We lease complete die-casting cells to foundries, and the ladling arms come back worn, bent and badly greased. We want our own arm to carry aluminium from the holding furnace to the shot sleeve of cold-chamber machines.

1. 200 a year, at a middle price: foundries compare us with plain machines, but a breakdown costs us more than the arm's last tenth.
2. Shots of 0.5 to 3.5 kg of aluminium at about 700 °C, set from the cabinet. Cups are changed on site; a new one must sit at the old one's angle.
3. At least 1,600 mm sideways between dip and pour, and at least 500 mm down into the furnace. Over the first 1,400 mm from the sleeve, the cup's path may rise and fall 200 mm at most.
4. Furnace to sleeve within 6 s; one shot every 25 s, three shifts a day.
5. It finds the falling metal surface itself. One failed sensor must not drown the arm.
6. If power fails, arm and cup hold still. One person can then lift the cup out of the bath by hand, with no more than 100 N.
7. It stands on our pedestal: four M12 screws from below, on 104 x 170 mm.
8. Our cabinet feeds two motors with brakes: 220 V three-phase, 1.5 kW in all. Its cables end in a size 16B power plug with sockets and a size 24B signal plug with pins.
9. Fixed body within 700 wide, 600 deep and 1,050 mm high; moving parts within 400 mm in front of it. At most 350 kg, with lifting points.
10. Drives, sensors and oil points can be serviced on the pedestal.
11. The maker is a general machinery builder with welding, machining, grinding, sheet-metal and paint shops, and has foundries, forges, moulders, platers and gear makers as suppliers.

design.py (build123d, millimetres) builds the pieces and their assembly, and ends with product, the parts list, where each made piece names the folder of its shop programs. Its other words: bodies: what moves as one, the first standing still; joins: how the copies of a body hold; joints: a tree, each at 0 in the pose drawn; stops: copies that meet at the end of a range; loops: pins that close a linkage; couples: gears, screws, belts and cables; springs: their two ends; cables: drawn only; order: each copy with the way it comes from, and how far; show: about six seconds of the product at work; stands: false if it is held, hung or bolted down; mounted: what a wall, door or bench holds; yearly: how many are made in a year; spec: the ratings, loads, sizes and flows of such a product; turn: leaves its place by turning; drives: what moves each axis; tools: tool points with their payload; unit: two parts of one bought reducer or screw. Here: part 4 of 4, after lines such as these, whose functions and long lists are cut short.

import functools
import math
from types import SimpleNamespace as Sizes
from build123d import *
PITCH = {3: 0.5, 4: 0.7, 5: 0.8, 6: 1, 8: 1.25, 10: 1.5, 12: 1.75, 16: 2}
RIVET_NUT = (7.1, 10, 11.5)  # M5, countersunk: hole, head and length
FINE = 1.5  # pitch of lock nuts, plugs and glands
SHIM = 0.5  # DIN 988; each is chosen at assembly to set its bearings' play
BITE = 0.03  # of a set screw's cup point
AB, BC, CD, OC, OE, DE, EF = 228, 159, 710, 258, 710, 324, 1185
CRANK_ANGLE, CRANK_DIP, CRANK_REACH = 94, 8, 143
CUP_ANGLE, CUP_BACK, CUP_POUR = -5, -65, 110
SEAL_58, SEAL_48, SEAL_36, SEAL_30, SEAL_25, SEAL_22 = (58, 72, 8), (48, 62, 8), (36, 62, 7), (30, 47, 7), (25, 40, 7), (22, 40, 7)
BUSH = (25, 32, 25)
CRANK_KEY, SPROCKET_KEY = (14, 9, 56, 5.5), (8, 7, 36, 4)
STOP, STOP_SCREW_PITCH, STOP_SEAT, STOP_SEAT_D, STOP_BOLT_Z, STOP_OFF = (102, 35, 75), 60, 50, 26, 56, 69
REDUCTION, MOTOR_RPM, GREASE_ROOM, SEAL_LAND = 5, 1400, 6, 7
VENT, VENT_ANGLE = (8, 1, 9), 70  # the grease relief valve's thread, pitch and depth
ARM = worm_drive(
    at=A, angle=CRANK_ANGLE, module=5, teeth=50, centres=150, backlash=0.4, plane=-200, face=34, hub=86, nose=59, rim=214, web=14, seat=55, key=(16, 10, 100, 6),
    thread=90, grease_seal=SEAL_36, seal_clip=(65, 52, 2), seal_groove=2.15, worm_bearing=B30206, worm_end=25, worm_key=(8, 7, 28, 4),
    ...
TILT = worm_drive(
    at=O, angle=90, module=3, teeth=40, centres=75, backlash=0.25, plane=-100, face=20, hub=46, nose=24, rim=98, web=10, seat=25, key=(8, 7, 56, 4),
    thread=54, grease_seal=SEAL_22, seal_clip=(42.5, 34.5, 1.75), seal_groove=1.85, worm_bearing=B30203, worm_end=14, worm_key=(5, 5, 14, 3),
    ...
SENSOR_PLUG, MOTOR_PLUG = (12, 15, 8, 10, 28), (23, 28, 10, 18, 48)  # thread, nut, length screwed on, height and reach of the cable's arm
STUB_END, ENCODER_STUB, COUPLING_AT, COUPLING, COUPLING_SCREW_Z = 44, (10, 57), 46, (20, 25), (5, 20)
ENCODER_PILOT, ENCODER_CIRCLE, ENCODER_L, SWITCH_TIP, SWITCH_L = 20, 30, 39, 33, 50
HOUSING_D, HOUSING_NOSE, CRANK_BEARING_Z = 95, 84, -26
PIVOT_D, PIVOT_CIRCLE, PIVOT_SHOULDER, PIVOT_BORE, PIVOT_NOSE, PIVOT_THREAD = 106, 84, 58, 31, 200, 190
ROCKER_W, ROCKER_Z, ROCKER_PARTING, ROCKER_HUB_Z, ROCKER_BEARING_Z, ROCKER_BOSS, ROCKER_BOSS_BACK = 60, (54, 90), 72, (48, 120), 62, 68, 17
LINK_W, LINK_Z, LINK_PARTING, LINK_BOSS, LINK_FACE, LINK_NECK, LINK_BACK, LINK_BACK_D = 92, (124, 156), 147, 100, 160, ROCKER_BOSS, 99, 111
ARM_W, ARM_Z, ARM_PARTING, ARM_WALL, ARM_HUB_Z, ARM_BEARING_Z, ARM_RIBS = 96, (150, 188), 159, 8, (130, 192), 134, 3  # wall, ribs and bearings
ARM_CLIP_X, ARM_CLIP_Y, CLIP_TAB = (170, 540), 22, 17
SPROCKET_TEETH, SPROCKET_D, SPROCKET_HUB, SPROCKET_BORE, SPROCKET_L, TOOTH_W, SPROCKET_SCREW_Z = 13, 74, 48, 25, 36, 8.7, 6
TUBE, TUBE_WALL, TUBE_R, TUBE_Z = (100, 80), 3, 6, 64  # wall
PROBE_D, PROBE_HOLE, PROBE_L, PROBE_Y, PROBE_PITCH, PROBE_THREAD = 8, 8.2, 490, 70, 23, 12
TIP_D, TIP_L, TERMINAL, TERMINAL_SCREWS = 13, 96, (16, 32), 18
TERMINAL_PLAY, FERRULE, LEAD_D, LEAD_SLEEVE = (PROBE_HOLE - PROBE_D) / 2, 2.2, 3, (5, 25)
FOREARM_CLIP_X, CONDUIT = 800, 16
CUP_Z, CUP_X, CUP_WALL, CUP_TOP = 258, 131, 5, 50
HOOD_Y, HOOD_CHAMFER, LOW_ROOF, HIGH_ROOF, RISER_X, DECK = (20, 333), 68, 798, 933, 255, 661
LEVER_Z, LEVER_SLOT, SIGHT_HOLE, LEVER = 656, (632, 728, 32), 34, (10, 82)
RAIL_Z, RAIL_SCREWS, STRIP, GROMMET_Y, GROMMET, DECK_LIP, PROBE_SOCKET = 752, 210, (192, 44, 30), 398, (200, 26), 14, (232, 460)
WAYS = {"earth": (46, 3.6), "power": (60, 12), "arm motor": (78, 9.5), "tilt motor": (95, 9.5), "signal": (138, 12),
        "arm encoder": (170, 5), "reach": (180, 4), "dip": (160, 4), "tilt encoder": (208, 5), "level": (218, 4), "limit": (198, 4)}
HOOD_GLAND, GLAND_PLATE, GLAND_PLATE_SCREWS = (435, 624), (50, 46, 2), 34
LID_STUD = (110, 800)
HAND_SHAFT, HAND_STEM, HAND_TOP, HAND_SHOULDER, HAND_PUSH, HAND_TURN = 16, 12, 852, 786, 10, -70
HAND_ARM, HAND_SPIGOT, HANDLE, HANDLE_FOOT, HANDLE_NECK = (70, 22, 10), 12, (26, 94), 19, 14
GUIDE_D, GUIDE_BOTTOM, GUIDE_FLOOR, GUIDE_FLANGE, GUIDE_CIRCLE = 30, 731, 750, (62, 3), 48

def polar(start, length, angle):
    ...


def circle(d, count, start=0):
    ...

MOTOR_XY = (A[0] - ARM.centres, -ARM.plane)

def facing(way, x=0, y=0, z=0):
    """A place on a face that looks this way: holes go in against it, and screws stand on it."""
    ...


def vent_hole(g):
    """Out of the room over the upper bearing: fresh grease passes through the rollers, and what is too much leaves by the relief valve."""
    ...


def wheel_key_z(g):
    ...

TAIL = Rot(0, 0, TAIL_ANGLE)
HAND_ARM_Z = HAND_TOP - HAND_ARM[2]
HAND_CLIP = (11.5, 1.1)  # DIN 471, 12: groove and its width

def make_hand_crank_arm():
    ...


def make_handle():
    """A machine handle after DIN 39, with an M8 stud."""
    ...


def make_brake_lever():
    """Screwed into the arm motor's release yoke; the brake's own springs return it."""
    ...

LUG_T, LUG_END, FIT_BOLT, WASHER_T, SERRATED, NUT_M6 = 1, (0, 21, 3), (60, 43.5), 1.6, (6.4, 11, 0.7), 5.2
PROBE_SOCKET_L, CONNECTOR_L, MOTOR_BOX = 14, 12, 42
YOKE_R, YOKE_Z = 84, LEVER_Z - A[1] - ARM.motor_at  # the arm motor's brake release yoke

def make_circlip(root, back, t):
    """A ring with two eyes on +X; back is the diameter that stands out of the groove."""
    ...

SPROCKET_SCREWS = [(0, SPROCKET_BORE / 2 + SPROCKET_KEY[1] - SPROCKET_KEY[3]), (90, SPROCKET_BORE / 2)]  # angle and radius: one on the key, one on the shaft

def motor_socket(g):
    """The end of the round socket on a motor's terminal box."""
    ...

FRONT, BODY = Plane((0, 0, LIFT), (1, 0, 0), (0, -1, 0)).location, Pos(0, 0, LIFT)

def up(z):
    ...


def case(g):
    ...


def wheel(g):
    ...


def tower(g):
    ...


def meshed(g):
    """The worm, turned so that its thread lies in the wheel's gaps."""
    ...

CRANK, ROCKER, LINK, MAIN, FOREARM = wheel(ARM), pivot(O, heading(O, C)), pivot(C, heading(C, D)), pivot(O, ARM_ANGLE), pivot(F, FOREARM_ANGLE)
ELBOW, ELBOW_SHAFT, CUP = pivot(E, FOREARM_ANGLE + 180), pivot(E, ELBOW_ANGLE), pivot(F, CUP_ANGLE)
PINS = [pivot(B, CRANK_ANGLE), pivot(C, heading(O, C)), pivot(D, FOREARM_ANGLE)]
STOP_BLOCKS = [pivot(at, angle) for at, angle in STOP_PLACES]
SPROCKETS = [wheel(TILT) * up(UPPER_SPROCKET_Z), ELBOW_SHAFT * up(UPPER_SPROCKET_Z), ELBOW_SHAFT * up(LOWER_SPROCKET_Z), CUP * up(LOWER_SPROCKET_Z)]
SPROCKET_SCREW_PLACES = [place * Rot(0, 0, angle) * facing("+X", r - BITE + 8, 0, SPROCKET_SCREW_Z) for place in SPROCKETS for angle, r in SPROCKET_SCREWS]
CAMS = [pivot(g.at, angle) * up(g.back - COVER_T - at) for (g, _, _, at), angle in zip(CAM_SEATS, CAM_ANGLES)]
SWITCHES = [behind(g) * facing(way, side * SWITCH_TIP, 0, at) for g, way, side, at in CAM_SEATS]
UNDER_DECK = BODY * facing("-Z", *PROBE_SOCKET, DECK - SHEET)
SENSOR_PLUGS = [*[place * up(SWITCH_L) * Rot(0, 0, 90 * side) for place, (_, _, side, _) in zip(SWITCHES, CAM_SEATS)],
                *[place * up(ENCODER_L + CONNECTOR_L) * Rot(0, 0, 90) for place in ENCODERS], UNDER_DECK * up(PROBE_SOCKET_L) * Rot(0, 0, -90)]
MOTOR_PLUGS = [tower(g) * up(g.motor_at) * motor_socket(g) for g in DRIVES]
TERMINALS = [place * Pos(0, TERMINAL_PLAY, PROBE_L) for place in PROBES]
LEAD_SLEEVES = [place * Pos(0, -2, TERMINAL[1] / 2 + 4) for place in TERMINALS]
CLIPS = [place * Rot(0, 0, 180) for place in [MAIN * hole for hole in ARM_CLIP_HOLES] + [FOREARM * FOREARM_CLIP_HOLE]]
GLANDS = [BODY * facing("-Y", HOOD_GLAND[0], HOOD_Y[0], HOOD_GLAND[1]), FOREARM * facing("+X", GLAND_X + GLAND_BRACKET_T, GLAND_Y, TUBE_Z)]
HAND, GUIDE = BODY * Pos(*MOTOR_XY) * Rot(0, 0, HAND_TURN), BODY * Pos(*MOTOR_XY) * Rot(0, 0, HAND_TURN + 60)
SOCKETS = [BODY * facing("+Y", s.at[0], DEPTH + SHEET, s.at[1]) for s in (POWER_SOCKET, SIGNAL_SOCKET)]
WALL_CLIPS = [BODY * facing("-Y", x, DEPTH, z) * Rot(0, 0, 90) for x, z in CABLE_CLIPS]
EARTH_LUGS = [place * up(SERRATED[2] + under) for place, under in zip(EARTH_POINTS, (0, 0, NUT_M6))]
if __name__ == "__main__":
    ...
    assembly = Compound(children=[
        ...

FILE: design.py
        HAND * up(HAND_ARM_Z) * make_hand_crank_arm(),  # Hand crank arm-1
        HAND * Pos(HAND_ARM[0], 0, HAND_TOP) * make_handle(),  # Handle-1
        HAND * up(GUIDE_BOTTOM - 1) * make_circlip(HAND_CLIP[0] - 2 * BITE, 15, 1),  # Hand crank circlip-1
        BODY * facing("-X", MOTOR_XY[0] - YOKE_R, MOTOR_XY[1], LEVER_Z) * make_brake_lever(),  # Brake lever-1
    ])


# ======== The product


def spot(place, x=0, y=0, z=0):
    return [round(v, 3) for v in (place * Pos(x, y, z)).position]


def toward(place, x=0, y=0, z=0):
    return [round(v, 6) for v in (place * Pos(x, y, z)).position - place.position]


def n(name, *numbers):
    """The copies of a piece that have these numbers; a range gives several."""
    return [f"{name}-{k}" for number in numbers or (1,) for k in (number if isinstance(number, range) else [number])]


def every(name, count):
    return n(name, range(1, count + 1))


def one(*names):
    return [f"{name}-1" for name in names]


def made(name, material, finish, **more):
    return {name: {"folder": name.lower().replace(" ", "_"), "material": material, "finish": finish, **more}}


def standard(size, *names, finish="zinc steel"):
    return {name: {"bought": size, "finish": finish} for name in names}


def unit(sold_as, grams, finish="steel", material="steel", **more):
    """A bought unit; grams gives each of its parts its mass."""
    return {name: {"bought": sold_as, "finish": finish, "material": material, "grams": mass, **more} for name, mass in grams.items()}


def thread(male, d, pitch, start, end, at=(0, 0)):
    return {"male": male, "d": d, "pitch": pitch, "from": [*at, start], "to": [*at, end]}


def motor_thread(g):
    return {"male": True, "d": MOTOR_PLUG[0], "pitch": 1, "from": spot(motor_socket(g)), "to": spot(motor_socket(g), z=-CONNECTOR_L)}


def key_name(key):
    return f"parallel key DIN 6885 A {key[0]}x{key[1]}x{key[2]}"


def worm_set(g):
    return f"of a matched set for centres {g.centres}, axial module {g.module}, 1:{g.teeth}, right-hand worm of pitch diameter {g.worm_d}"


def wheel_name(g):
    return f"throated worm wheel CuSn12, {g.teeth} teeth, {worm_set(g)}, finished to bore {g.seat} with keyway"


def worm_name(g):
    return f"hardened and ground worm shaft, 60 HRC, {worm_set(g)}, ends finished to {g.worm_bearing[0]} k5 with keyseat"


def shim_name(size):
    return f"shim washer DIN 988 {size[0]}x{size[1]}x{SHIM}"


def seal_name(size):
    return f"rotary lip seal DIN 3760 A {size[0]}x{size[1]}x{size[2]}, NBR on a steel case"


YELLOW, WHITE, SILVER, RED = "#f2c41a paint", "#e9e9ea paint", "#c3c7ce paint", "#8f1a20 paint"
BLACK, ZINC, BRIGHT, GREY = "blackened steel", "zinc steel", "steel", "#7c838a paint"
S235, DC01, C45, ALLOY, CASE_STEEL = "mild steel S235", "steel DC01", "steel C45", "alloy steel 42CrMo4", "case-hardening steel 16MnCr5"
IRON, DUCTILE, STAINLESS = "cast iron", "ductile iron", "stainless steel 304"
MADE = [
    ("Front plate", S235, WHITE), ("Nameplate", STAINLESS, "stainless steel"), ("Stop block", S235, WHITE), ("Lifting block", S235, WHITE),
    ("Arm gear case", IRON, GREY), ("Tilt gear case", IRON, GREY), ("Arm case cover", IRON, GREY), ("Tilt case cover", IRON, GREY),
    ("Crank bearing housing", C45, WHITE), ("Hollow pivot", C45, WHITE), ("Crank shaft", ALLOY, BLACK), ("Tilt shaft", ALLOY, BRIGHT),
    ("Arm worm cap", C45, BLACK), ("Tilt worm cap", C45, BLACK), ("Arm adapter", C45, BLACK), ("Tilt adapter", C45, BLACK),
    ("Cam", S235, BLACK), ("Sensor bracket", DC01, ZINC),
    ("Crank", DUCTILE, YELLOW), ("Crank cap", S235, YELLOW), ("Rocker", DUCTILE, YELLOW), ("Dust ring", S235, BLACK), ("Main arm", DUCTILE, YELLOW),
    ("Hub inner spacer", S235, BRIGHT), ("Hub outer spacer", S235, BRIGHT), ("Counterweight", S235, YELLOW), ("Counterweight tongue", S235, YELLOW),
    ("Chain cover face", DC01, YELLOW), ("Chain cover rim", DC01, YELLOW), ("Arm nameplate", STAINLESS, "stainless steel"),
    ("Drive link", DUCTILE, YELLOW), ("Link pin", ALLOY, BLACK), ("Forearm pin", ALLOY, BLACK), ("Link inner spacer", S235, BRIGHT), ("Link outer spacer", S235, BRIGHT), ("Pivot cap", S235, YELLOW),
    ("Forearm tube", S235, SILVER), ("Forearm housing", S235, SILVER), ("Pin bush", S235, SILVER), ("Probe pad", S235, SILVER), ("Elbow sleeve", C45, SILVER),
    ("Nose flange", C45, SILVER), ("Rear flange", C45, SILVER), ("Elbow shaft", ALLOY, BRIGHT), ("Cup shaft", ALLOY, BLACK), ("Access plate", DC01, SILVER),
    ("Probe clamp", "PTFE", "white plastic"), ("Probe barrel", STAINLESS, "stainless steel"), ("Probe clamp sleeve", STAINLESS, "stainless steel"),
    ("Probe rod", STAINLESS, "stainless steel"), ("Probe tip", STAINLESS, "stainless steel"), ("Probe terminal", "brass C360", "nickel"), ("Gland bracket", DC01, ZINC),
    ("Cup holder", S235, RED), ("Cup", IRON, RED),
    ("Floor pan", DC01, WHITE), ("Hood front", DC01, WHITE), ("Hood roof", DC01, WHITE), ("Hood back", DC01, WHITE), ("Hood corner", DC01, WHITE), ("Hood tab", DC01, WHITE),
    ("Deck", DC01, WHITE), ("Service door", DC01, WHITE), ("Gland plate", DC01, WHITE), ("Body cover", DC01, WHITE), ("Side cover", DC01, WHITE), ("Heat shield", DC01, WHITE),
    ("Terminal box", DC01, WHITE), ("Terminal box roof", DC01, WHITE), ("Terminal lid", DC01, WHITE), ("Lid gasket", "foam", "black rubber"),
    ("Hand crank guide", "brass C360", "nickel"), ("Hand crank spring", "spring steel", BRIGHT), ("Hand crank shaft", S235, ZINC), ("Hand crank arm", S235, ZINC), ("Handle", S235, "chrome"),
    ("Brake lever", ALLOY, ZINC)]
MOTOR_PAINT = "#4d6a86 paint"
# Every screw and nut on the moving links, and the brake lever, is set with thread lock; those at the nose with its high-temperature grade.
# Covers, caps, adapters, pilots, plugs and screws of both gear cases get anaerobic sealant. Oil stands in the sight glasses; each upper worm bearing runs in grease of its own, over a lip seal on a circlip, between a nipple and a relief valve.
# The turnbuckles set each chain to 1 kN: the slack strand then keeps 450 N in use, and 5 mm of room over the pin bush.
PIECES = {
    **{name: piece for row in MADE for name, piece in made(*row).items()},
    **standard("ISO4762 M3x8", "Encoder screw"), **standard("ISO4762 M4x8", "Terminal screw", "Socket screw"), **standard("ISO4762 M4x12", "Ferrule screw"),
    **standard("ISO4762 M5x12", "Pivot cap screw"), **standard("ISO4762 M5x25", "Probe clamp screw, thread lock"),
    **standard("ISO4762 M6x12", "Chain cover screw", "Pan screw", "Earth screw", "Cover screw", "Shield screw", "Tab screw", "Door screw"), **standard("ISO7089 M6", "Tab washer", "Cover washer", "Chain cover washer"),
    **standard("ISO4762 M6x16", "Tilt adapter screw", finish=BLACK), **standard("ISO4762 M6x20", "Tilt cover screw", "Tilt worm cap screw", finish=BLACK),
    **standard("ISO4762 M8x20", "Flange screw", finish=WHITE), **standard("ISO4762 M8x20", "Arm worm cap screw", "Arm adapter screw", "Reducer screw", "Sleeve screw, thread lock", finish=BLACK),
    **standard("ISO4762 M8x25", "Arm cover screw", finish=BLACK), **standard("ISO4762 M8x35", "Cup screw", finish=BLACK),
    **standard("ISO4762 M10x25", "Case screw", "Arm motor screw", finish=BLACK),
    **standard("ISO4762 M12x45", "Clamp screw", "Counterweight screw", finish=BLACK), **standard("ISO4762 M12x65", "Stop screw", finish=BLACK),
    **standard("ISO7380 M3x6", "Nameplate screw"), **standard("ISO7380 M6x12", "Hood screw", "Gland plate screw"), **standard("ISO7380 M6x16", "Earth bolt"),
    **standard("ISO7380 M5x10", "Bracket screw", "Lid screw", "Guide screw"), **standard("ISO7380 M5x12", "Access plate screw, thread lock", "Gland bracket screw", "Clip screw"),
    **standard("ISO4017 M8x20", "Nose bolt", "Rear flange bolt", "Tilt motor screw", finish=BLACK), **standard("ISO4017 M16x65", "Stop bolt", finish=BLACK),
    **standard("ISO4026 M4x5", "Coupling set screw", finish=BLACK), **standard("ISO4026 M6x8", "Sprocket set screw", finish=BLACK), **standard("ISO4026 M6x10", "Cam set screw", finish=BLACK), **standard("ISO4026 M6x25", "Probe set screw"),
    **standard("ISO4032 M5", "Clip nut", "Rail nut"), **standard("ISO4032 M6", "Probe lock nut", "Earth nut"), **standard("ISO4032 M8", "Cross bolt nut"), **standard("ISO4035 M12x1", "Switch nut", "Probe socket nut"),
    **standard("ISO4035 M16", "Stop lock nut"), **standard("ISO4035 M16x1.5", "Forearm pin nut"), **standard("ISO4035 M20x1.5", "Pin nut"),
    **standard("CLINCH M4", "Socket nut"), **standard("CLINCH M5", "Hood nut"), **standard("CLINCH M6", "Pan nut", "Tab nut", "Cover nut"), **standard("STANDOFF M5x4", "Lid standoff"),
    **standard("RIVET 3x2", "Rivet", finish="brass"), **standard("STUD M5x10", "Clip stud", "Rail stud"), **standard("STUD M6x12", "Earth stud"),
    **unit("hexagon fit bolt DIN 609 M8x60, 10.9", {"Cross bolt": 35}, ZINC, threads=[thread(True, 8, PITCH[8], -FIT_BOLT[1], -FIT_BOLT[0])]),
    **unit("countersunk blind rivet nut M5", {"Rivet nut": 2}, ZINC, threads=[thread(False, 5, PITCH[5], -4.5, -RIVET_NUT[2])]),
    **unit("ring terminal M6 for 2.5 mm2", {"Earth lug": 2}, "nickel", "copper"), **unit("serrated lock washer DIN 6798 A 6.4", {"Earth washer": 0.4}, ZINC, "spring steel"),
    **unit(shim_name(ARM.shims[0]), {"Arm shaft shim": 7}), **unit(shim_name(ARM.shims[1]), {"Arm worm shim": 4}),
    **unit(shim_name(TILT.shims[0]), {"Tilt shaft shim": 3}), **unit(shim_name(TILT.shims[1]), {"Tilt worm shim": 2}), **unit("support washer DIN 988 S 50x62x3", {"Hub nut washer": 25}),
    **standard("BEARING 6205", "Tilt bearing inner ring", "Tilt bearing outer ring", finish=BRIGHT),
    **unit("sealed ball bearing 6205-2RS 25x52x15, greased for life", {"Pin bearing inner ring": 45, "Pin bearing outer ring": 85}),
    **unit("high-temperature ball bearing 6205-2Z C4 25x52x15", {"Nose bearing inner ring": 45, "Nose bearing outer ring": 85}),
    **unit("high-temperature ball bearing 6204-2Z C4 20x47x14", {"Rear bearing inner ring": 35, "Rear bearing outer ring": 70}),
    **unit("sealed ball bearing 6010-2RS 50x80x16", {"Hub bearing inner ring": 90, "Hub bearing outer ring": 170}),
    **unit("tapered roller bearing 32010 50x80x20", {"Crank bearing cone": 250, "Crank bearing cup": 120}),
    **unit("tapered roller bearing 32912 60x85x17", {"Front crank bearing cone": 190, "Front crank bearing cup": 95}),
    **unit("tapered roller bearing 30206 30x62x17.25", {"Arm worm bearing cone": 150, "Arm worm bearing cup": 80}),
    **unit("tapered roller bearing 30203 17x40x13.25", {"Tilt worm bearing cone": 50, "Tilt worm bearing cup": 30}),
    **unit(wheel_name(ARM), {"Arm worm wheel": 11700}, "bronze", "phosphor bronze"), **unit(wheel_name(TILT), {"Tilt worm wheel": 1900}, "bronze", "phosphor bronze"),
    **unit(worm_name(ARM), {"Arm worm": 3100}, BRIGHT, CASE_STEEL), **unit(worm_name(TILT), {"Tilt worm": 690}, BRIGHT, CASE_STEEL),
    **unit("sintered bronze bush 25x32x25", {"Bush": 55}, "bronze", "sintered bronze"),
    **unit("PTFE-lined plain bush ISO 3547 12x14x15", {"Lower guide bush": 4}), **unit("PTFE-lined plain bush ISO 3547 16x18x15", {"Upper guide bush": 6}),
    **{name: unit(seal_name(size), {name: grams}, "black rubber", "rubber NBR")[name] for name, size, grams in (
        ("Crank shaft seal", SEAL_58, 18), ("Rear crank shaft seal", SEAL_48, 15), ("Pivot seal", SEAL_30, 10), ("Tilt shaft seal", SEAL_25, 8), ("Arm grease seal", SEAL_36, 22), ("Tilt grease seal", SEAL_22, 9))},
    **unit(key_name(ARM.key), {"Arm wheel key": 120}), **unit(key_name(TILT.key), {"Tilt wheel key": 24}), **unit(key_name(ARM.worm_key), {"Arm worm key": 12}), **unit(key_name(TILT.worm_key), {"Tilt worm key": 3}),
    **unit(key_name(CRANK_KEY), {"Crank key": 52}), **unit(key_name(SPROCKET_KEY), {"Sprocket key": 15}),
    **unit("circlip DIN 471 50x2", {"Crank circlip": 11}, BLACK, "spring steel", flexible=True), **unit("circlip DIN 471 25x1.2", {"Sprocket circlip": 2}, BLACK, "spring steel", flexible=True),
    **unit("circlip DIN 471 12x1", {"Hand crank circlip": 0.5}, BLACK, "spring steel", flexible=True),
    **unit("circlip DIN 472 80x2.5", {"Hub circlip": 25}, BLACK, "spring steel", flexible=True),
    **unit("circlip DIN 472 62x2", {"Arm seal circlip": 11}, BLACK, "spring steel", flexible=True), **unit("circlip DIN 472 40x1.75", {"Tilt seal circlip": 5}, BLACK, "spring steel", flexible=True),
    **unit("slotted lock nut KM10 M50x1.5, thread lock", {"Hub lock nut": 140}, BLACK, threads=[thread(False, 50, FINE, 0, 11)]),
    **unit("eyebolt DIN 580 M12", {"Eyebolt": 180}, ZINC, threads=[thread(True, 12, PITCH[12], 0, -20.5)]),
    **unit("gearbox breather M12x1.5", {"Breather": 25}, "brass", "brass", threads=[thread(True, 12, FINE, 0, -10)]),
    **unit("magnetic drain plug M12x1.5", {"Drain plug": 20}, ZINC, threads=[thread(True, 12, FINE, 0, -10)]),
    **unit("drain cock M10x1 with hose tail", {"Drain cock": 35}, "nickel", "brass", threads=[thread(True, 10, 1, 0, -8)]),
    **unit("grease nipple DIN 71412 A M6", {"Grease nipple": 3}, ZINC, threads=[thread(True, 6, PITCH[6], 0, -5.5)]),
    **unit("grease pressure relief valve M8x1, opens at 0.3 bar", {"Grease relief valve": 5}, ZINC, threads=[thread(True, *VENT[:2], 0, -6)]),
    **unit("oil sight glass M20x1.5", {"Oil sight glass": 22}, "black plastic", "aluminium", threads=[thread(True, 20, FINE, 0, -9)]),
    **unit("planetary reducer 5:1, input IEC 80 B5, 60 N m", {"Arm reducer output": 400, "Arm reducer input": 400}),
    **unit("planetary reducer 5:1, input IEC 80 B5, 60 N m", {"Arm reducer case": 4600}, GREY, threads=[thread(False, 10, PITCH[10], ARM.reducer_h, ARM.reducer_h - 14, at) for at in circle(ARM.motor_circle, 4, 45)]),
    **unit("planetary reducer 5:1, input IEC 63 B5, 20 N m", {"Tilt reducer output": 180, "Tilt reducer input": 120}),
    **unit("planetary reducer 5:1, input IEC 63 B5, 20 N m", {"Tilt reducer case": 1700}, GREY, threads=[thread(False, 8, PITCH[8], TILT.reducer_h, TILT.reducer_h - 14, at) for at in circle(TILT.motor_circle, 4, 45)]),
    **unit("three-phase brake motor IEC 80 B5, 220 V 0.75 kW 1400 rpm, brake 8 N m, thermal protector", {"Arm motor rotor": 3500}),
    **unit("three-phase brake motor IEC 80 B5, 220 V 0.75 kW 1400 rpm, brake 8 N m, thermal protector", {"Arm motor stator": 10500}, MOTOR_PAINT, "aluminium",
           threads=[{"male": False, "d": LEVER[0], "pitch": PITCH[LEVER[0]], "from": [-YOKE_R, 0, YOKE_Z], "to": [16 - YOKE_R, 0, YOKE_Z]}, motor_thread(ARM)]),
    **unit("three-phase brake motor IEC 63 B5, 220 V 0.2 kW 1400 rpm, brake 4 N m, thermal protector", {"Tilt motor rotor": 1300}),
    **unit("three-phase brake motor IEC 63 B5, 220 V 0.2 kW 1400 rpm, brake 4 N m, thermal protector", {"Tilt motor stator": 4500}, MOTOR_PAINT, "aluminium", threads=[motor_thread(TILT)]),
    **unit("angled motor plug M23, keyed, 8 poles 630 V 14 A", {"Motor plug": 130}, "nickel", "zinc", threads=[thread(False, MOTOR_PLUG[0], 1, 0, -MOTOR_PLUG[2])]),
    **unit("angled sensor plug M12, keyed, 60 V 2 A", {"Sensor plug": 18}, "black plastic", "PA6", threads=[thread(False, SENSOR_PLUG[0], 1, 0, -SENSOR_PLUG[2])]),
    **unit("panel socket M12, keyed, 4 poles 60 V 4 A", {"Probe socket": 18}, "nickel", "brass", threads=[thread(True, SENSOR_PLUG[0], 1, *ends) for ends in ((4, PROBE_SOCKET_L), (0, -9))]),
    **unit("incremental encoder 40 mm, 1000 pulses, 24 V", {"Encoder shaft": 10}),
    **unit("incremental encoder 40 mm, 1000 pulses, 24 V", {"Encoder body": 100}, "black plastic", "aluminium",
           threads=[*[thread(False, 3, PITCH[3], 0, 7, at) for at in circle(ENCODER_CIRCLE, 3, 90)], thread(True, SENSOR_PLUG[0], 1, ENCODER_L, ENCODER_L + CONNECTOR_L)]),
    **unit("beam coupling 10 to 6", {"Encoder coupling": 16}, "aluminium", "aluminium",
           threads=[{"male": False, "d": 4, "pitch": PITCH[4], "from": [0, COUPLING[0] / 2, z], "to": [0, d / 2, z]} for d, z in zip((ENCODER_STUB[0], 6), COUPLING_SCREW_Z)]),
    **unit("inductive proximity switch M12x1, range 4 mm, 24 V PNP", {"Proximity switch": 25}, "nickel", "brass", threads=[thread(True, SENSOR_PLUG[0], 1, 0, SWITCH_L)]),
    **unit("hub sprocket ANSI 50, 13 hardened teeth, finished to bore 25 with keyway and two M6 holes", {"Sprocket": 420}, BLACK,
           threads=[{"male": False, "d": 6, "pitch": PITCH[6], "from": [*polar((0, 0), SPROCKET_HUB / 2, angle), SPROCKET_SCREW_Z], "to": [*polar((0, 0), r, angle), SPROCKET_SCREW_Z]} for angle, r in SPROCKET_SCREWS]),
    **unit("roller chain ANSI 50H with two turnbuckles", {"Upper chain": 2050}, BLACK), **unit("roller chain ANSI 50H with turnbuckle", {"Lower chain": 3150}, BLACK),
    **unit("conduit gland M20x1.5 for 16 mm", {"Conduit gland": 60}, "nickel", "brass", threads=[thread(True, 20, FINE, 0, -11)]),
    **unit("gland lock nut M20x1.5", {"Gland nut": 9}, "nickel", "brass", threads=[thread(False, 20, FINE, 0, 5)]),
    **unit("welding wire ISO 14341 G3Si1", {"Weld fairing": 24}, SILVER), **unit("glass-fibre sleeving 3 mm, cut to 25", {"Lead sleeve": 0.5}, "white plastic", "fabric", flexible=True),
    **unit("braided graphite packing cord 4x4, 450 C, cut to a ring", {"Nose packing": 2}, "black rubber", "fabric", flexible=True),
    **unit("P-clip 16 mm", {"Conduit clip": 10, "Cable clip": 10}, ZINC),
    **unit("bulkhead socket size 16B, 16 pins 500 V 16 A", {"Power socket": 260}, GREY, "aluminium"), **unit("bulkhead socket size 24B, 24 sockets 500 V 16 A", {"Signal socket": 330}, GREY, "aluminium"),
    **unit("terminal strip, 28 ways and 4 earth terminals, 500 V 24 A, on DIN rail", {"Terminal rail": 420}, "grey plastic", "PA6"),
    **unit("cable entry grommet 200x26, with strain relief", {"Grommet": 60}, "black rubber", "rubber EPDM")}
for name, threads in {"Probe rod": [thread(True, 8, PITCH[8], 0, PROBE_THREAD + 3)], "Probe tip": [thread(False, 8, PITCH[8], 0, -PROBE_THREAD - 1)],
                      "Stop block": [{"male": False, "d": 16, "pitch": PITCH[16], "from": [0, STOP[1] / 2, STOP_BOLT_Z], "to": [0, -STOP[1] / 2, STOP_BOLT_Z]}],
                      "Brake lever": [thread(True, LEVER[0], PITCH[LEVER[0]], -14, 1)], "Handle": [thread(True, 8, PITCH[8], -2.5, -12)], "Hand crank arm": [thread(False, 8, PITCH[8], 0, HAND_ARM[2], (HAND_ARM[0], 0))]}.items():
    PIECES[name]["threads"] = threads


def rings(name, *numbers):
    parts = ("cone", "cup") if f"{name} cone" in PIECES else ("inner ring", "outer ring")
    return [copy for part in parts for copy in n(f"{name} {part}", *numbers)]


def pin_stack(k):
    """What is drawn tight on pin k: 1 is B, 2 is C, 3 is D."""
    return n("Pin bearing inner ring", 2 * k - 1, 2 * k) + n("Link inner spacer", k) + n("Pin nut", k + 2)


def hub_stack(k):
    """What lies fast in hub k: 1 is the rocker's, 2 the shoulder's, 3 the elbow's."""
    return n("Hub bearing outer ring", 2 * k - 1, 2 * k) + n("Hub outer spacer", k) + n("Hub circlip", k)


BODIES = {
    "frame": one("Front plate"),
    "crank": one("Crank", "Crank cap", "Crank key", "Crank circlip", "Crank shaft", "Arm worm wheel", "Arm wheel key", "Encoder coupling", "Encoder shaft", "Link pin", "Pin nut", "Crank bearing cone", "Front crank bearing cone")
    + every("Clamp screw", 4) + every("Cam", 2) + every("Cam set screw", 2) + every("Coupling set screw", 2) + pin_stack(1),
    "drive link": one("Drive link") + every("Pin bearing outer ring", 6) + every("Link outer spacer", 3) + every("Pivot cap", 3) + every("Pivot cap screw", 9),
    "rocker": one("Rocker") + n("Link pin", 2) + n("Pin nut", 2) + pin_stack(2) + hub_stack(1),
    "main arm": one("Main arm", "Counterweight", "Counterweight tongue", "Chain cover face", "Chain cover rim", "Arm nameplate", "Upper chain") + hub_stack(2) + hub_stack(3)
    + every("Counterweight screw", 2) + every("Chain cover washer", 4) + every("Chain cover screw", 4) + every("Rivet", 2) + every("Conduit clip", 2) + every("Clip screw", 2),
    "forearm": one("Forearm tube", "Pin bush", "Probe pad", "Forearm pin", "Forearm pin nut", "Elbow sleeve", "Nose flange", "Nose packing", "Nose bearing outer ring", "Lower chain", "Access plate", "Probe clamp", "Gland bracket")
    + pin_stack(3) + n("Hub bearing inner ring", 5, 6) + n("Hub inner spacer", 3) + n("Hub nut washer", 2) + n("Hub lock nut", 2) + n("Bush", 2) + n("Conduit gland", 2) + n("Gland nut", 2) + n("Conduit clip", 3) + n("Clip screw", 3)
    + [copy for name, count in (("Forearm housing", 2), ("Weld fairing", 4), ("Lead sleeve", 3), ("Sleeve screw, thread lock", 4), ("Nose bolt", 4), ("Rear flange", 2), ("Rear flange bolt", 8), ("Rear bearing outer ring", 2), ("Access plate screw, thread lock", 4), ("Probe clamp screw, thread lock", 2),
                                ("Probe clamp sleeve", 2), ("Probe barrel", 3), ("Probe rod", 3), ("Probe tip", 2), ("Probe set screw", 3), ("Probe lock nut", 3), ("Probe terminal", 3), ("Terminal screw", 3), ("Ferrule screw", 3), ("Gland bracket screw", 2), ("Rivet nut", 7)) for copy in every(name, count)],
    "tilt wheel": one("Tilt worm wheel"),
    "tilt shaft": one("Tilt shaft", "Sprocket", "Tilt wheel key", "Tilt bearing inner ring", "Sprocket key", "Sprocket circlip") + n("Sprocket set screw", 1, 2)
    + n("Cam", 3, 4) + n("Cam set screw", 3, 4) + n("Encoder coupling", 2) + n("Encoder shaft", 2) + n("Coupling set screw", 3, 4),
    "elbow sprocket": n("Sprocket", 2) + n("Sprocket set screw", 3, 4),
    "elbow shaft": one("Elbow shaft", "Rear bearing inner ring") + n("Sprocket", 3) + n("Sprocket key", 2, 3) + n("Sprocket circlip", 2) + n("Sprocket set screw", 5, 6),
    "cup": one("Cup", "Cup holder", "Cup shaft", "Cross bolt", "Cross bolt nut", "Nose bearing inner ring") + every("Cup screw", 2) + n("Rear bearing inner ring", 2) + n("Sprocket", 4) + n("Sprocket key", 4) + n("Sprocket set screw", 7, 8),
    **{f"{d.lower()} worm": one(f"{d} worm", f"{d} worm key", f"{d} reducer output") + every(f"{d} worm bearing cone", 2) for d in ("Arm", "Tilt")},
    **{f"{d.lower()} rotor": one(f"{d} motor rotor", f"{d} reducer input") for d in ("Arm", "Tilt")},
    "hand crank": one("Hand crank shaft", "Hand crank arm", "Handle", "Hand crank circlip")}

OUT, BACK, ABOVE, BELOW, LEFT, RIGHT = [0, -1, 0], [0, 1, 0], [0, 0, 1], [0, 0, -1], [-1, 0, 0], [1, 0, 0]
ARM_RANGE, TILT_RANGE = [CRANK_DIP - CRANK_ANGLE, CRANK_REACH - CRANK_ANGLE], [CUP_BACK - CUP_ANGLE, CUP_POUR - CUP_ANGLE]


def hinge(name, on, moves, at, axis=OUT, **more):
    return {"name": name, "type": "hinge", "on": on, "moves": moves, "at": at, "axis": axis, **more}


def put(copies, side, travel, **more):
    return {"put": copies, "from": side, "travel": travel, **more}


def group(name, *steps):
    return {"group": name, "steps": list(steps)}


def first(*copies):
    return {"put": list(copies)}

def gear_steps(g, k, d):
    """Wheel, cover, worm, reducer, motor and sensors of drive k, whose pieces' names begin with d."""
    pair = (2 * k - 1, 2 * k)
    motor_screws = [put(every("Arm motor screw", 4), ABOVE, 320)] if g is ARM else [
        {"put": n("Tilt motor screw", s), "path": [[0, 0, 21], toward(tower(g), *at)]} for s, at in enumerate(circle(80, 4, 45), 1)]
    return [
        put(one(f"{d} worm wheel"), BACK, 300), put(rings("Crank bearing" if g is ARM else "Tilt bearing"), BACK, 150),
        put(one(f"{d} shaft shim"), BACK, 150), put(one(f"{d} case cover"), BACK, 150),
        put(every(f"{d} cover screw", len(g.cover_screws)) + n("Breather", k) + n("Drain cock", k) + n("Grease nipple", k) + n("Oil sight glass", 2) * (g is TILT), BACK, 60),
        put(one("Rear crank shaft seal" if g is ARM else "Tilt shaft seal"), BACK, 100),
        put(one(f"{d} worm"), ABOVE, g.top - g.bottom, lead=round(g.lead, 4), at=spot(tower(g))),
        put(rings(f"{d} worm bearing", 1), BELOW, 60), put(one(f"{d} worm shim"), BELOW, 40), put(one(f"{d} worm cap"), BELOW, 40), put(every(f"{d} worm cap screw", 4) + n("Drain plug", k), BELOW, 40),
        put(one(f"{d} seal circlip"), ABOVE, 130), put(one(f"{d} grease seal"), ABOVE, 130), put(rings(f"{d} worm bearing", 2), ABOVE, 120),
        put(one(f"{d} adapter"), ABOVE, 100), put(every(f"{d} adapter screw", 4), ABOVE, 80), put(n("Grease relief valve", k), toward(vent_hole(g), z=1), 20),
        put(one(f"{d} worm key"), toward(meshed(g), x=1), 120),
        put(one(f"{d} reducer case", f"{d} reducer output", f"{d} reducer input"), ABOVE, 80), put(n("Reducer screw", range(4 * k - 3, 4 * k + 1)), ABOVE, 120),
        put(one(f"{d} motor stator", f"{d} motor rotor"), ABOVE, 80), *motor_screws, put(n("Motor plug", k), BACK, 30),
        *[step for s in pair for step in (put(n("Cam", s), BACK, 80), put(n("Cam set screw", s), toward(CAMS[s - 1], x=-1), 40))],
        put(n("Encoder coupling", k), BACK, 60),
        group(f"{d.lower()} sensors", first(*n("Sensor bracket", k)), put(n("Encoder body", k) + n("Encoder shaft", k), BACK, 40), put(n("Encoder screw", range(3 * k - 2, 3 * k + 1)), OUT, 100),
              *[step for s in pair for step in (
                  group(f"switch {s}", first(*n("Proximity switch", s)), put(n("Switch nut", s), toward(SWITCHES[s - 1], z=-1), 30)),
                  put([f"@switch {s}"], toward(SWITCHES[s - 1], z=1), 30), {"put": n("Switch nut", s + 4), "path": [toward(SWITCHES[s - 1], z=-24), toward(SWITCHES[s - 1], y=60)]})]),
        put([f"@{d.lower()} sensors"], BACK, 100), put(n("Bracket screw", *pair), BACK, 120), put(n("Coupling set screw", *pair), BELOW, 40),
        *[put(n("Sensor plug", s), toward(SENSOR_PLUGS[s - 1], z=1), 15) for s in (*pair, k + 4)]]


def hub_steps(k):
    return [put(rings("Hub bearing", 2 * k - 1), OUT, 80), put(n("Hub outer spacer", k), OUT, 80), put(n("Hub inner spacer", k), OUT, 80), put(rings("Hub bearing", 2 * k), OUT, 60), put(n("Hub circlip", k), OUT, 40)]


def sprocket_key(k):
    return put(n("Sprocket key", k), toward(SPROCKETS[k - 1], x=1), 30)


def sprocket_screws(k):
    return [put(n("Sprocket set screw", s), toward(SPROCKET_SCREW_PLACES[s - 1], z=1), 20) for s in (2 * k - 1, 2 * k)]


ALONG, OVER = toward(FOREARM, x=1), toward(FOREARM, y=1)
NOSEWARD, INTO_BOX = toward(FOREARM, x=-1), [[0, 0, 50], [0, 140, 0]]
ORDER = [
    first("Front plate-1"), put(every("Lifting block", 2), ABOVE, 50),
    group("pivot", first("Hollow pivot-1"), put(one("Pivot seal"), BACK, 30), put(one("Bush"), OUT, 40)),
    put(one("Crank bearing housing"), BACK, 60), put(["@pivot"], OUT, 60), put(every("Flange screw", 4), OUT, 240),
    put(one("Arm gear case"), BACK, 40), put(one("Tilt gear case"), BACK, 40), put(every("Case screw", 9), OUT, 60), put(one("Oil sight glass"), LEFT, 30),
    group("crank shaft", first("Crank shaft-1"), put(one("Arm wheel key"), toward(CRANK, x=1), 30), put(rings("Front crank bearing"), OUT, 160)),
    put(["@crank shaft"], BACK, 420),
    group("tilt shaft", first("Tilt shaft-1"), put(one("Tilt wheel key"), toward(wheel(TILT), x=1), 30)), put(["@tilt shaft"], BACK, 420),
    *gear_steps(ARM, 1, "Arm"), *gear_steps(TILT, 2, "Tilt"), put(one("Crank shaft seal"), OUT, 130),
    put(one("Nameplate"), OUT, 20), put(every("Nameplate screw", 4), OUT, 20),
    *[step for k, place in enumerate(STOP_BLOCKS, 1) for step in (
        group(f"stop bolt {k}", first(*n("Stop bolt", k)), put(n("Stop lock nut", k), toward(place, y=-1), 70)),
        group(f"stop {k}", first(*n("Stop block", k)), put([f"@stop bolt {k}"], toward(place, y=1), 70)), put([f"@stop {k}"], OUT, 40))],
    put(every("Stop screw", 4), OUT, 100),
    put(one("Crank key"), toward(CRANK, x=1), 30),
    group("crank", first("Crank-1"), put(n("Link pin", 1), OUT, 80), put(n("Pin nut", 1), BACK, 40)), put(["@crank"], OUT, 120),
    put(one("Crank cap"), toward(CRANK, x=-1), 40), put(every("Clamp screw", 4), toward(CRANK, x=-1), 70), put(one("Crank circlip"), OUT, 20),
    group("rocker", first("Rocker-1"), *hub_steps(1), put(n("Link pin", 2), OUT, 80), put(n("Pin nut", 2), BACK, 40)), put(["@rocker"], OUT, 200), put(one("Dust ring"), OUT, 140),
    group("elbow shaft", first("Elbow shaft-1"), sprocket_key(3), put(n("Sprocket", 3), BACK, 60), *sprocket_screws(3)),
    group("cup shaft", first("Cup shaft-1"), sprocket_key(4), put(n("Sprocket", 4), BACK, 60), *sprocket_screws(4), put(rings("Nose bearing"), OUT, 110)),
    *[group(f"rear flange {k}", first(*n("Rear flange", k)), put(rings("Rear bearing", k), OUT, 30)) for k in (1, 2)],
    group("sleeve", first("Elbow sleeve-1"), put(n("Bush", 2), OUT, 40)), group("nose flange", first("Nose flange-1"), {"put": one("Nose packing"), "in_place": "wound"}),
    group("forearm", first("Forearm tube-1"), put(n("Forearm housing", 1), ALONG, 120), put(n("Forearm housing", 2), NOSEWARD, 120), put(one("Pin bush"), OUT, 100), put(one("Probe pad"), OVER, 20),
          put(n("Weld fairing", 2, 3), OVER, 20), put(n("Weld fairing", 1, 4), toward(FOREARM, y=-1), 20), put(every("Rivet nut", 4), OUT, 20), put(n("Rivet nut", 5, 6, 7), OVER, 20),
          put(["@rear flange 1"], BACK, 40), put(["@rear flange 2"], BACK, 40), put(every("Rear flange bolt", 8), BACK, 40), put(["@elbow shaft"], OUT, 100), put(["@cup shaft"], OUT, 100),
          {"put": one("Lower chain"), "in_place": "threaded"}, put(["@sleeve"], OUT, 160), put(every("Sleeve screw, thread lock", 4), OUT, 140), put(["@nose flange"], OUT, 110), put(every("Nose bolt", 4), OUT, 80),
          put(one("Forearm pin"), OUT, 110), put(one("Forearm pin nut"), BACK, 30), put(one("Access plate"), OUT, 20), put(every("Access plate screw, thread lock", 4), OUT, 20),
          put(one("Gland bracket"), OVER, 20), put(every("Gland bracket screw", 2), OVER, 60), put(n("Conduit gland", 2), ALONG, 30), put(n("Gland nut", 2), NOSEWARD, 30),
          put(n("Conduit clip", 3), OVER, 20), put(n("Clip screw", 3), OVER, 40)),
    group("main arm", first("Main arm-1"), *hub_steps(2), *hub_steps(3), put(every("Conduit clip", 2), BACK, 30), put(every("Clip screw", 2), BACK, 40), put(["@forearm"], BACK, 140),
          put(n("Hub nut washer", 2), OUT, 60), put(n("Hub lock nut", 2), OUT, 60)),
    put(["@main arm"], OUT, 260), put(n("Hub nut washer", 1), OUT, 60), put(n("Hub lock nut", 1), OUT, 60),
    group("drive link", first("Drive link-1"), put(rings("Pin bearing", 1, 3, 5), OUT, 70), put(every("Link outer spacer", 3), OUT, 60), put(every("Link inner spacer", 3), OUT, 60), put(rings("Pin bearing", 2, 4, 6), OUT, 40)),
    put(["@drive link"], OUT, 160), put(n("Pin nut", 3, 4, 5), OUT, 40), put(every("Pivot cap", 3), OUT, 40), put(every("Pivot cap screw", 9), OUT, 40),
    sprocket_key(1), sprocket_key(2), put(every("Sprocket", 2), OUT, 50), put(every("Sprocket circlip", 2), OUT, 20), *sprocket_screws(1), *sprocket_screws(2),
    {"put": one("Upper chain"), "in_place": "threaded"},
    group("chain cover", first("Chain cover face-1"), put(one("Chain cover rim"), BACK, 20), put(one("Arm nameplate"), OUT, 20), put(every("Rivet", 2), OUT, 20)), put(["@chain cover"], OUT, 120),
    *[put(n(name, k, k + 1), toward(MAIN, y=side), 20) for k, side in ((1, -1), (3, 1)) for name in ("Chain cover washer", "Chain cover screw")],
    group("weight", first("Counterweight-1"), put(one("Counterweight tongue"), toward(MAIN * TAIL, x=-1), 20)), put(["@weight"], toward(MAIN * TAIL, x=1), 100), put(every("Counterweight screw", 2), toward(MAIN * TAIL, y=-1), 70),
    group("cup", first("Cup holder-1"), put(one("Cup"), OUT, 40), put(every("Cup screw", 2), BACK, 70)), put(["@cup"], OUT, 80),
    put(one("Cross bolt"), toward(CUP, y=1), 70), put(one("Cross bolt nut"), toward(CUP, y=-1), 30),
    put(one("Probe clamp"), OVER, 20), put(every("Probe clamp sleeve", 2) + every("Probe barrel", 3), OVER, 40), put(every("Probe clamp screw, thread lock", 2), OVER, 40),
    put(every("Probe rod", 3), NOSEWARD, 260), put(every("Probe tip", 2), NOSEWARD, 30),
    put(every("Probe set screw", 3), OVER, 30), put(every("Probe lock nut", 3), OVER, 30), {"put": every("Probe terminal", 3), "path": [toward(FOREARM, x=20), toward(FOREARM, y=25), toward(FOREARM, z=260)]}, put(every("Terminal screw", 3) + every("Ferrule screw", 3), OVER, 20), put(every("Lead sleeve", 3), ALONG, 10),
    put(n("Earth washer", 1), BACK, 20), put(n("Earth lug", 1), BACK, 20), put(one("Earth screw"), BACK, 20),
    put(one("Gland plate"), ABOVE, 20), put(every("Gland plate screw", 2), ABOVE, 60), put(n("Conduit gland", 1), OUT, 30), put(n("Gland nut", 1), BACK, 30),
    group("floor pan", first("Floor pan-1"), put(every("Pan nut", 3), OUT, 20)),
    put(["@floor pan"], BELOW, 60), {"put": n("Pan screw", 1, 2), "path": [[0, 30, 0], [-200, 0, 0]]}, {"put": n("Pan screw", 3, 4), "path": [[0, 30, 0], [200, 0, 0]]},
    group("body cover", first("Body cover-1"), put(n("Cover nut", range(4, 13)) + every("Socket nut", 8), OUT, 20), put(every("Clip stud", 2), BACK, 20),
          group("box walls", first("Terminal box-1"), put(every("Rail stud", 2), OUT, 20)), group("box roof", first("Terminal box roof-1"), put(every("Lid standoff", 8), OUT, 20)),
          group("deck", first("Deck-1"), put(["@box walls"], ABOVE, 20)), put(["@deck"], ABOVE, 20), put(["@box roof"], ABOVE, 200),
          {"put": one("Grommet"), "path": INTO_BOX}, put(one("Probe socket"), BELOW, 20), {"put": one("Probe socket nut"), "path": INTO_BOX},
          put(one("Earth bolt"), OUT, 20), *[{"put": copy, "path": [[0, 20, 0], [0, 0, -40], [0, 140, 0]]} for copy in (n("Earth washer", 3), n("Earth nut", 2), n("Earth lug", 3), n("Earth nut", 3))],
          put(one("Terminal rail"), BACK, 160), put(every("Rail nut", 2), BACK, 160), put(one("Lid gasket"), BACK, 20),
          put(one("Power socket", "Signal socket"), BACK, 40), put(every("Socket screw", 8), BACK, 40), put(every("Cable clip", 2), OUT, 20), put(every("Clip nut", 2), OUT, 20)),
    put(["@body cover"], BACK, 560), put(n("Sensor plug", 7), BELOW, 15),
    group("side cover", first("Side cover-1"), put(n("Cover nut", 1, 2, 3), LEFT, 20)), put(["@side cover"], RIGHT, 60),
    put(every("Cover washer", 3), LEFT, 20), put(n("Cover screw", 1, 2, 3), LEFT, 20), put(n("Cover screw", range(4, 10)), BACK, 20), put(one("Heat shield"), RIGHT, 20), put(every("Shield screw", 6), RIGHT, 80),
    put(one("Service door"), BACK, 20), put(every("Door screw", 6), BACK, 20),
    group("hand crank", first("Hand crank shaft-1"), put(one("Hand crank arm"), ABOVE, 20), put(one("Handle"), ABOVE, 20)),
    group("guide", first("Hand crank guide-1"), put(one("Lower guide bush"), BELOW, 20), put(one("Upper guide bush"), ABOVE, 20)),
    group("hood", first("Hood front-1"), put(one("Hood roof"), ABOVE, 160), put(one("Hood back"), BACK, 40), put(every("Hood corner", 2), BELOW, 20), put(every("Hood tab", 2), OUT, 20),
          put(n("Tab nut", 1), RIGHT, 20), put(n("Tab nut", 2), LEFT, 20), put(every("Hood nut", 3), BELOW, 20), put(["@guide"], ABOVE, 80), put(every("Guide screw", 3), ABOVE, 20),
          put(one("Hand crank spring"), ABOVE, 60), put(["@hand crank"], ABOVE, 90), put(one("Hand crank circlip"), BELOW, 20)),
    put(["@hood"], ABOVE, 360), put(every("Hood screw", 2), ABOVE, 360), put(every("Eyebolt", 2), ABOVE, 40),
    *[put(n(name, k), side, 20) for k, side in ((1, LEFT), (2, RIGHT)) for name in ("Tab washer", "Tab screw")],
    group("lid", first("Terminal lid-1"), put(one("Earth stud"), BACK, 20), put(n("Earth washer", 2), OUT, 20), put(n("Earth lug", 2), OUT, 20), put(one("Earth nut"), OUT, 20)),
    put(["@lid"], BACK, 40), put(every("Lid screw", 8), BACK, 20),
    put(one("Brake lever"), LEFT, 110)]

JOINS = [
    *[["Forearm tube-1", copy, "weld"] for copy in every("Forearm housing", 2) + every("Weld fairing", 4) + one("Pin bush", "Probe pad")],
    *[["Front plate-1", copy, "weld"] for copy in every("Lifting block", 2)],
    ["Chain cover face-1", "Chain cover rim-1", "weld"], ["Counterweight-1", "Counterweight tongue-1", "weld"], ["Hand crank shaft-1", "Hand crank arm-1", "weld"],
    *[["Hood front-1", copy, "weld"] for copy in one("Hood roof") + every("Hood corner", 2)],
    *[["Hood back-1", copy, "weld"] for copy in one("Hood roof") + every("Hood tab", 2)], *[["Deck-1", copy, "weld"] for copy in one("Body cover", "Terminal box")],
    *[["Terminal box roof-1", copy, "weld"] for copy in one("Body cover", "Terminal box")], ["Lid gasket-1", "Terminal box roof-1", "glue"],
    ["Crank bearing housing-1", "Front plate-1", "glue"], ["Earth stud-1", "Terminal lid-1", "press"], *[[nut, "Forearm tube-1", "crimp"] for nut in every("Rivet nut", 7)],
    ["Bush-1", "Hollow pivot-1", "press"], ["Bush-2", "Elbow sleeve-1", "press"], *[[bush, "Hand crank guide-1", "press"] for bush in one("Lower guide bush", "Upper guide bush")],
    *[[f"{d} grease seal-1", f"{d} gear case-1", "press"] for d in ("Arm", "Tilt")],
    ["Crank shaft seal-1", "Crank bearing housing-1", "press"], ["Rear crank shaft seal-1", "Arm case cover-1", "press"], ["Pivot seal-1", "Hollow pivot-1", "press"], ["Tilt shaft seal-1", "Tilt case cover-1", "press"],
    *[[nut, sheet, "press"] for nuts, sheet in ((every("Pan nut", 3), "Floor pan-1"), (every("Rail stud", 2), "Terminal box-1"), (every("Hood nut", 3), "Hood roof-1"), (n("Tab nut", 1), "Hood tab-1"),
                                                (n("Tab nut", 2), "Hood tab-2"), (every("Lid standoff", 8), "Terminal box roof-1"), (every("Cover nut", 3), "Side cover-1"),
                                                (n("Cover nut", range(4, 13)) + every("Socket nut", 8) + every("Clip stud", 2), "Body cover-1")) for nut in nuts],
    ["Hand crank circlip-1", "Hand crank shaft-1", "clamp"],  # sprung onto the floor of its groove
    *[[*n("Rear bearing outer ring", k), *n("Rear flange", k), "press"] for k in (1, 2)],
    *[[cone, "Crank shaft-1", "press"] for cone in one("Front crank bearing cone", "Crank bearing cone")],
    *[[cone, f"{d} worm-1", "press"] for d in ("Arm", "Tilt") for cone in every(f"{d} worm bearing cone", 2)]]


def cable(d, finish, *points):
    return {"d": d, "finish": finish, "through": [[body, at, along] for body, at, along in points]}


def inside(at, along):
    return "frame", spot(BODY, *at), along


def riding(body, place, at, along=(1, 0, 0)):
    return body, spot(place, *at), toward(place, *along)


def terminal(x, side):
    """Where a wire enters the terminal at x, from below (-1) or above (1)."""
    return inside((x, GROMMET_Y, RAIL_Z + side * STRIP[1] / 2), [0, 0, -side])


def to_rail(way, finish, *points):
    """A cable that ends on the rail, through its own hole in the grommet."""
    x, d = WAYS[way]
    return cable(d, finish, *points, inside((x, GROMMET_Y, DECK - 50), ABOVE), terminal(x, -1))


def from_plug(place, size=SENSOR_PLUG):
    return riding("frame", place, (0, size[4], size[3]), (0, 1, 0))


def up_the_wall(across, off):
    """Through both clips on the back wall, this far from their middle."""
    return [riding("frame", place, (0, CLIP_AXIS[1] + across, CLIP_AXIS[2] + off)) for place in WALL_CLIPS]


def from_lug(body, place):
    return riding(body, place, LUG_END, (0, 1, 0))


CLIP_AXIS, FERRULE_Y = (0, CLIP_TAB, CONDUIT / 2 + 1.3), (FERRULE - PROBE_HOLE) / 2
RUBBER, GREY_SHEATH, EARTH = "black rubber", "grey plastic", "#6fae2a plastic"
CABLES = [
    to_rail("power", RUBBER, riding("frame", SOCKETS[0], (0, 0, -18), (0, 0, -1)), inside((56, 402, 560), [0, -0.2, 1])),
    to_rail("signal", GREY_SHEATH, riding("frame", SOCKETS[1], (0, 0, -18), (0, 0, -1)), inside((60, 430, 390), [0.3, 0, 1]), inside((128, 420, 530), [0.3, -0.3, 1])),
    to_rail("arm motor", RUBBER, from_plug(MOTOR_PLUGS[0], MOTOR_PLUG), inside((108, 372, 473), [-0.75, 0.66, 0]), inside((78, GROMMET_Y, 513), ABOVE)),
    to_rail("tilt motor", RUBBER, from_plug(MOTOR_PLUGS[1], MOTOR_PLUG), inside((320, 270, 630), [-0.6, 0.6, -0.5]), inside((220, 365, 575), [-1, 0.4, -0.1]), inside((135, 385, 571), [-1, 0.2, 0])),
    to_rail("arm encoder", GREY_SHEATH, from_plug(SENSOR_PLUGS[4]), inside((140, 450, 185), [-0.8, 0.5, 0.3]), *up_the_wall(0, 3.5), inside((160, 430, 545), [0.4, -0.6, 0.7])),
    to_rail("reach", GREY_SHEATH, from_plug(SENSOR_PLUGS[0]), inside((330, 455, 172), [-1, 0.3, 0]), inside((140, 480, 195), [-0.9, 0.1, 0.4]), *up_the_wall(-3.5, -2), inside((170, 434, 545), [0.4, -0.6, 0.7])),
    to_rail("dip", GREY_SHEATH, from_plug(SENSOR_PLUGS[1]), inside((130, 435, 200), [-0.5, 0.7, 0.5]), *up_the_wall(3.5, -2), inside((150, 434, 545), [0.4, -0.6, 0.7])),
    to_rail("tilt encoder", GREY_SHEATH, from_plug(SENSOR_PLUGS[5]), inside((260, 370, 535), [-0.7, 0.6, 0.3])),
    to_rail("level", GREY_SHEATH, from_plug(SENSOR_PLUGS[2]), inside((440, 370, 522), [-1, 0.5, 0]), inside((270, 398, 550), [-0.9, 0, 0.4])),
    to_rail("limit", GREY_SHEATH, from_plug(SENSOR_PLUGS[3]), inside((240, 360, 510), [-0.6, 0.8, 0])),
    cable(7, "white rubber", ("frame", spot(GLANDS[0], z=8), BACK), inside((HOOD_GLAND[0], 330, HOOD_GLAND[1]), BACK), inside((340, PROBE_SOCKET[1], 634), LEFT), riding("frame", SENSOR_PLUGS[6], (0, SENSOR_PLUG[4], SENSOR_PLUG[3]), (0, -1, 0))),
    cable(4, GREY_SHEATH, riding("frame", UNDER_DECK, (0, 0, -9), (0, 0, -1)), terminal(226, -1)),
    cable(CONDUIT, "stainless steel", ("frame", spot(GLANDS[0], z=8), OUT), ("frame", spot(GLANDS[0], z=35), OUT), inside((453, -55, 617), [0.4, -0.9, -0.2]),
          riding("main arm", MAIN, (-7, 203, 166), (-0.3, 0.4, 0.9)), riding("main arm", MAIN, (-32, 175, 250), (0, -0.8, 0.6)), riding("main arm", MAIN, (-17, 114, 259), (0.4, -0.8, -0.3)),
          riding("main arm", MAIN, (94, 61, 140), (0.7, -0.6, -0.4)), riding("main arm", CLIPS[0], CLIP_AXIS, (-1, 0, 0)), riding("main arm", CLIPS[1], CLIP_AXIS, (-1, 0, 0)),
          riding("main arm", MAIN, (639, 82, 111), (0.6, 0.3, -0.7)), riding("main arm", MAIN, (658, 82, 71), (0.2, -0.3, -0.9)),
          riding("forearm", FOREARM, (EF - 9, 67, 24), (-0.9, -0.3, -0.3)), riding("forearm", FOREARM, (EF - 170, 60, TUBE_Z), (-1, 0, 0.1)),
          riding("forearm", CLIPS[2], CLIP_AXIS), riding("forearm", GLANDS[1], (0, 0, 35), (0, 0, -1)), riding("forearm", GLANDS[1], (0, 0, 8), (0, 0, -1))),
    *[cable(LEAD_D, RUBBER, *[riding("forearm", GLANDS[1], (*at, z), (0, 0, -1)) for z in (8, -14)], *[riding("forearm", sleeve, (0, 0, z), (0, 0, -1)) for z in (LEAD_SLEEVE[1], 0)],
            riding("forearm", place, (0, FERRULE_Y, TERMINAL_SCREWS / 2 + 2), (0, 0, -1))) for at, place, sleeve in zip(((-3.5, -1), (0, 3.5), (3.5, -1)), TERMINALS, LEAD_SLEEVES)],
    to_rail("earth", EARTH, from_lug("frame", EARTH_LUGS[0]), inside((20, 90, 560), BACK), inside((30, 350, 560), BACK)),
    cable(3.6, EARTH, from_lug("frame", EARTH_LUGS[1]), inside((230, 462, 800), OUT), inside((150, 425, 805), [-1, -0.2, 0]), terminal(LID_STUD[0], 1)),
    cable(3.6, EARTH, from_lug("frame", EARTH_LUGS[2]), terminal(80, 1))]

product = {
    "name": "Five-link die-casting ladler arm",
    "yearly": 200,
    "pieces": PIECES,
    "bodies": BODIES,
    "joins": JOINS,
    "joints": [
        hinge("arm", "frame", "crank", spot(CRANK, z=CRANK_BEARING_Z), range=ARM_RANGE, after={"tilt": 0}),
        hinge("crank pin", "crank", "drive link", spot(PINS[0], z=LINK_PARTING)),
        hinge("rocker", "frame", "rocker", spot(ROCKER, z=ROCKER_PARTING)),
        hinge("shoulder", "frame", "main arm", spot(MAIN, z=ARM_PARTING)),
        hinge("elbow", "main arm", "forearm", spot(ELBOW, z=ARM_PARTING)),
        hinge("tilt", "frame", "tilt wheel", spot(case(TILT), z=TILT.plane), range=TILT_RANGE, after={"arm": 0}),
        hinge("tilt shaft", "main arm", "tilt shaft", spot(case(TILT), z=PIVOT_NOSE - BUSH[2] / 2)),
        hinge("elbow sprocket", "main arm", "elbow sprocket", spot(SPROCKETS[1], z=SPROCKET_L / 2)),
        hinge("elbow shaft", "forearm", "elbow shaft", spot(ELBOW, z=TUBE_Z)),
        hinge("cup", "forearm", "cup", spot(CUP, z=TUBE_Z)),
        *[hinge(f"{d} {part}", "frame", f"{d} {part}", spot(tower(g), z=z), ABOVE) for d, g in (("arm", ARM), ("tilt", TILT)) for part, z in (("worm", 0), ("rotor", g.motor_at + 60))],
        {"name": "hand crank", "type": "turn-slide", "on": "frame", "moves": "hand crank", "at": spot(HAND, z=HAND_SHOULDER), "axis": ABOVE, "range": {"slide": [-HAND_PUSH, 0], "turn": [-180, 180]}}],
    "stops": [
        {"joint": "arm", "at": ARM_RANGE[1], "between": ["Crank-1", "Stop bolt-1"]}, {"joint": "arm", "at": ARM_RANGE[0], "between": ["Crank-1", "Stop bolt-2"]},
        {"joint": "hand crank.slide", "at": 0, "between": ["Hand crank circlip-1", "Lower guide bush-1"]}, {"joint": "hand crank.slide", "at": -HAND_PUSH, "between": ["Hand crank shaft-1", "Arm motor rotor-1"]}],
    "loops": [
        {"between": ["drive link", "rocker"], "at": spot(PINS[1], z=LINK_PARTING), "axis": OUT},
        {"between": ["drive link", "forearm"], "at": spot(PINS[2], z=LINK_PARTING), "axis": OUT},
        {"between": ["tilt shaft", "tilt wheel"], "at": spot(wheel(TILT), TILT.seat / 2, 0, wheel_key_z(TILT)), "axis": OUT},  # the wheel's key
        {"between": ["elbow sprocket", "elbow shaft"], "at": spot(SPROCKETS[1], SPROCKET_BORE / 2, 0, SPROCKET_L / 2), "axis": OUT}],  # the sprocket's key
    "couples": [
        {"follows": "elbow sprocket", "drive": "tilt shaft", "between": ["Sprocket-2", "Sprocket-1"], "belt": "Upper chain-1"},
        {"follows": "cup", "drive": "elbow shaft", "between": ["Sprocket-4", "Sprocket-3"], "belt": "Lower chain-1"},
        *[couple for d, g in (("Arm", ARM), ("Tilt", TILT)) for couple in (
            {"follows": f"{d.lower()} worm", "drive": d.lower(), "ratio": g.teeth, "between": one(f"{d} worm", f"{d} worm wheel")},
            {"follows": f"{d.lower()} rotor", "drive": f"{d.lower()} worm", "ratio": REDUCTION, "between": one(f"{d} reducer input", f"{d} reducer output"), "unit": True})]],
    "springs": [{"copy": "Hand crank spring-1", "from": ["frame", spot(HAND, z=GUIDE_FLOOR)], "to": ["hand crank", spot(HAND, z=HAND_SHOULDER)]}],
    # Chains and keys bear the cup drive's stall; a full cup asks 11 N m at rest and about 35 in motion. Its inverter is set to trip at 130, for the nose bearing's sake.
    "drives": [
        {"joint": "arm", "by": one("Arm motor stator", "Arm motor rotor"), "rated": 620, "peak": 1100, "speed": round(6 * MOTOR_RPM / REDUCTION / ARM.teeth), "brake": True},
        {"joint": "tilt", "by": one("Tilt motor stator", "Tilt motor rotor"), "rated": 130, "peak": 230, "speed": round(6 * MOTOR_RPM / REDUCTION / TILT.teeth), "brake": True}],
    "tools": [{"on": "Cup-1", "at": spot(CUP, CUP_X, -60, CUP_Z), "payload_kg": 3.5}],
    # The cabinet, which is left out, holds the 10 A breaker, supplies and drivers; its plugs go into the two sockets in the back wall, and two trunk cables join these to the terminal rail.
    # Each motor and sensor, and the probes' cable, has a keyed plug; the hood carries no wiring, and lifts off alone.
    # 220 V three-phase, 4.2 A (8 A peak), from the arm inverter: arm motor, by the first black 9.5 mm cable, 8 x 1 with earth.
    # 220 V three-phase, 1.3 A (2.6 A peak), from the cup inverter: tilt motor, by the second black 9.5 mm cable, 8 x 1 with earth.
    # 220 V, 0.2 A each, from two contactors: the brakes' rectifiers, by two more cores of each motor cable.
    # 24 V DC, 10 mA each, from the inverters' trip inputs: the motors' thermal protectors, by the last two cores of each motor cable.
    # 24 V DC, 1 A, from the PLC's supply: two encoders (5 mm cables, to its counters) and four proximity switches (4 mm cables, to its inputs).
    # 12 V AC, 10 mA, from the level relay: the three probes, by the socket in the deck and the white glass-braided cable in the metal conduit.
    # Earth: the power socket's earth contact bonds its housing, and the trunk's earth core the rail's earth terminals; from there three green wires of 2.5 mm2 bond the front plate, the lid, and the weldment of box, deck and body cover.
    # The stop button on the cabinet, or the gate of the cell that fences the open linkage, opens the safety relay, which cuts both inverters and drops both brakes.
    "cables": CABLES,
    "order": ORDER,
    "show": [
        {"move": {"arm": ARM_RANGE[0] + 2, "tilt": -30}, "seconds": 2},
        {"move": {"arm": -60, "tilt": -15}, "seconds": 0.8},
        {"move": {"arm": ARM_RANGE[1] - 2, "tilt": -CUP_ANGLE}, "seconds": 2.4},
        {"move": {"arm": ARM_RANGE[1] - 2, "tilt": TILT_RANGE[1] - 5}, "seconds": 1.5},
        {"move": {"arm": 0, "tilt": 0}, "seconds": 1.5}],
    "stands": False,
    "mounted": ["Arm gear case-1"],
    "spec": {"grams": 270000, "volts": 220, "watts": 1500}}
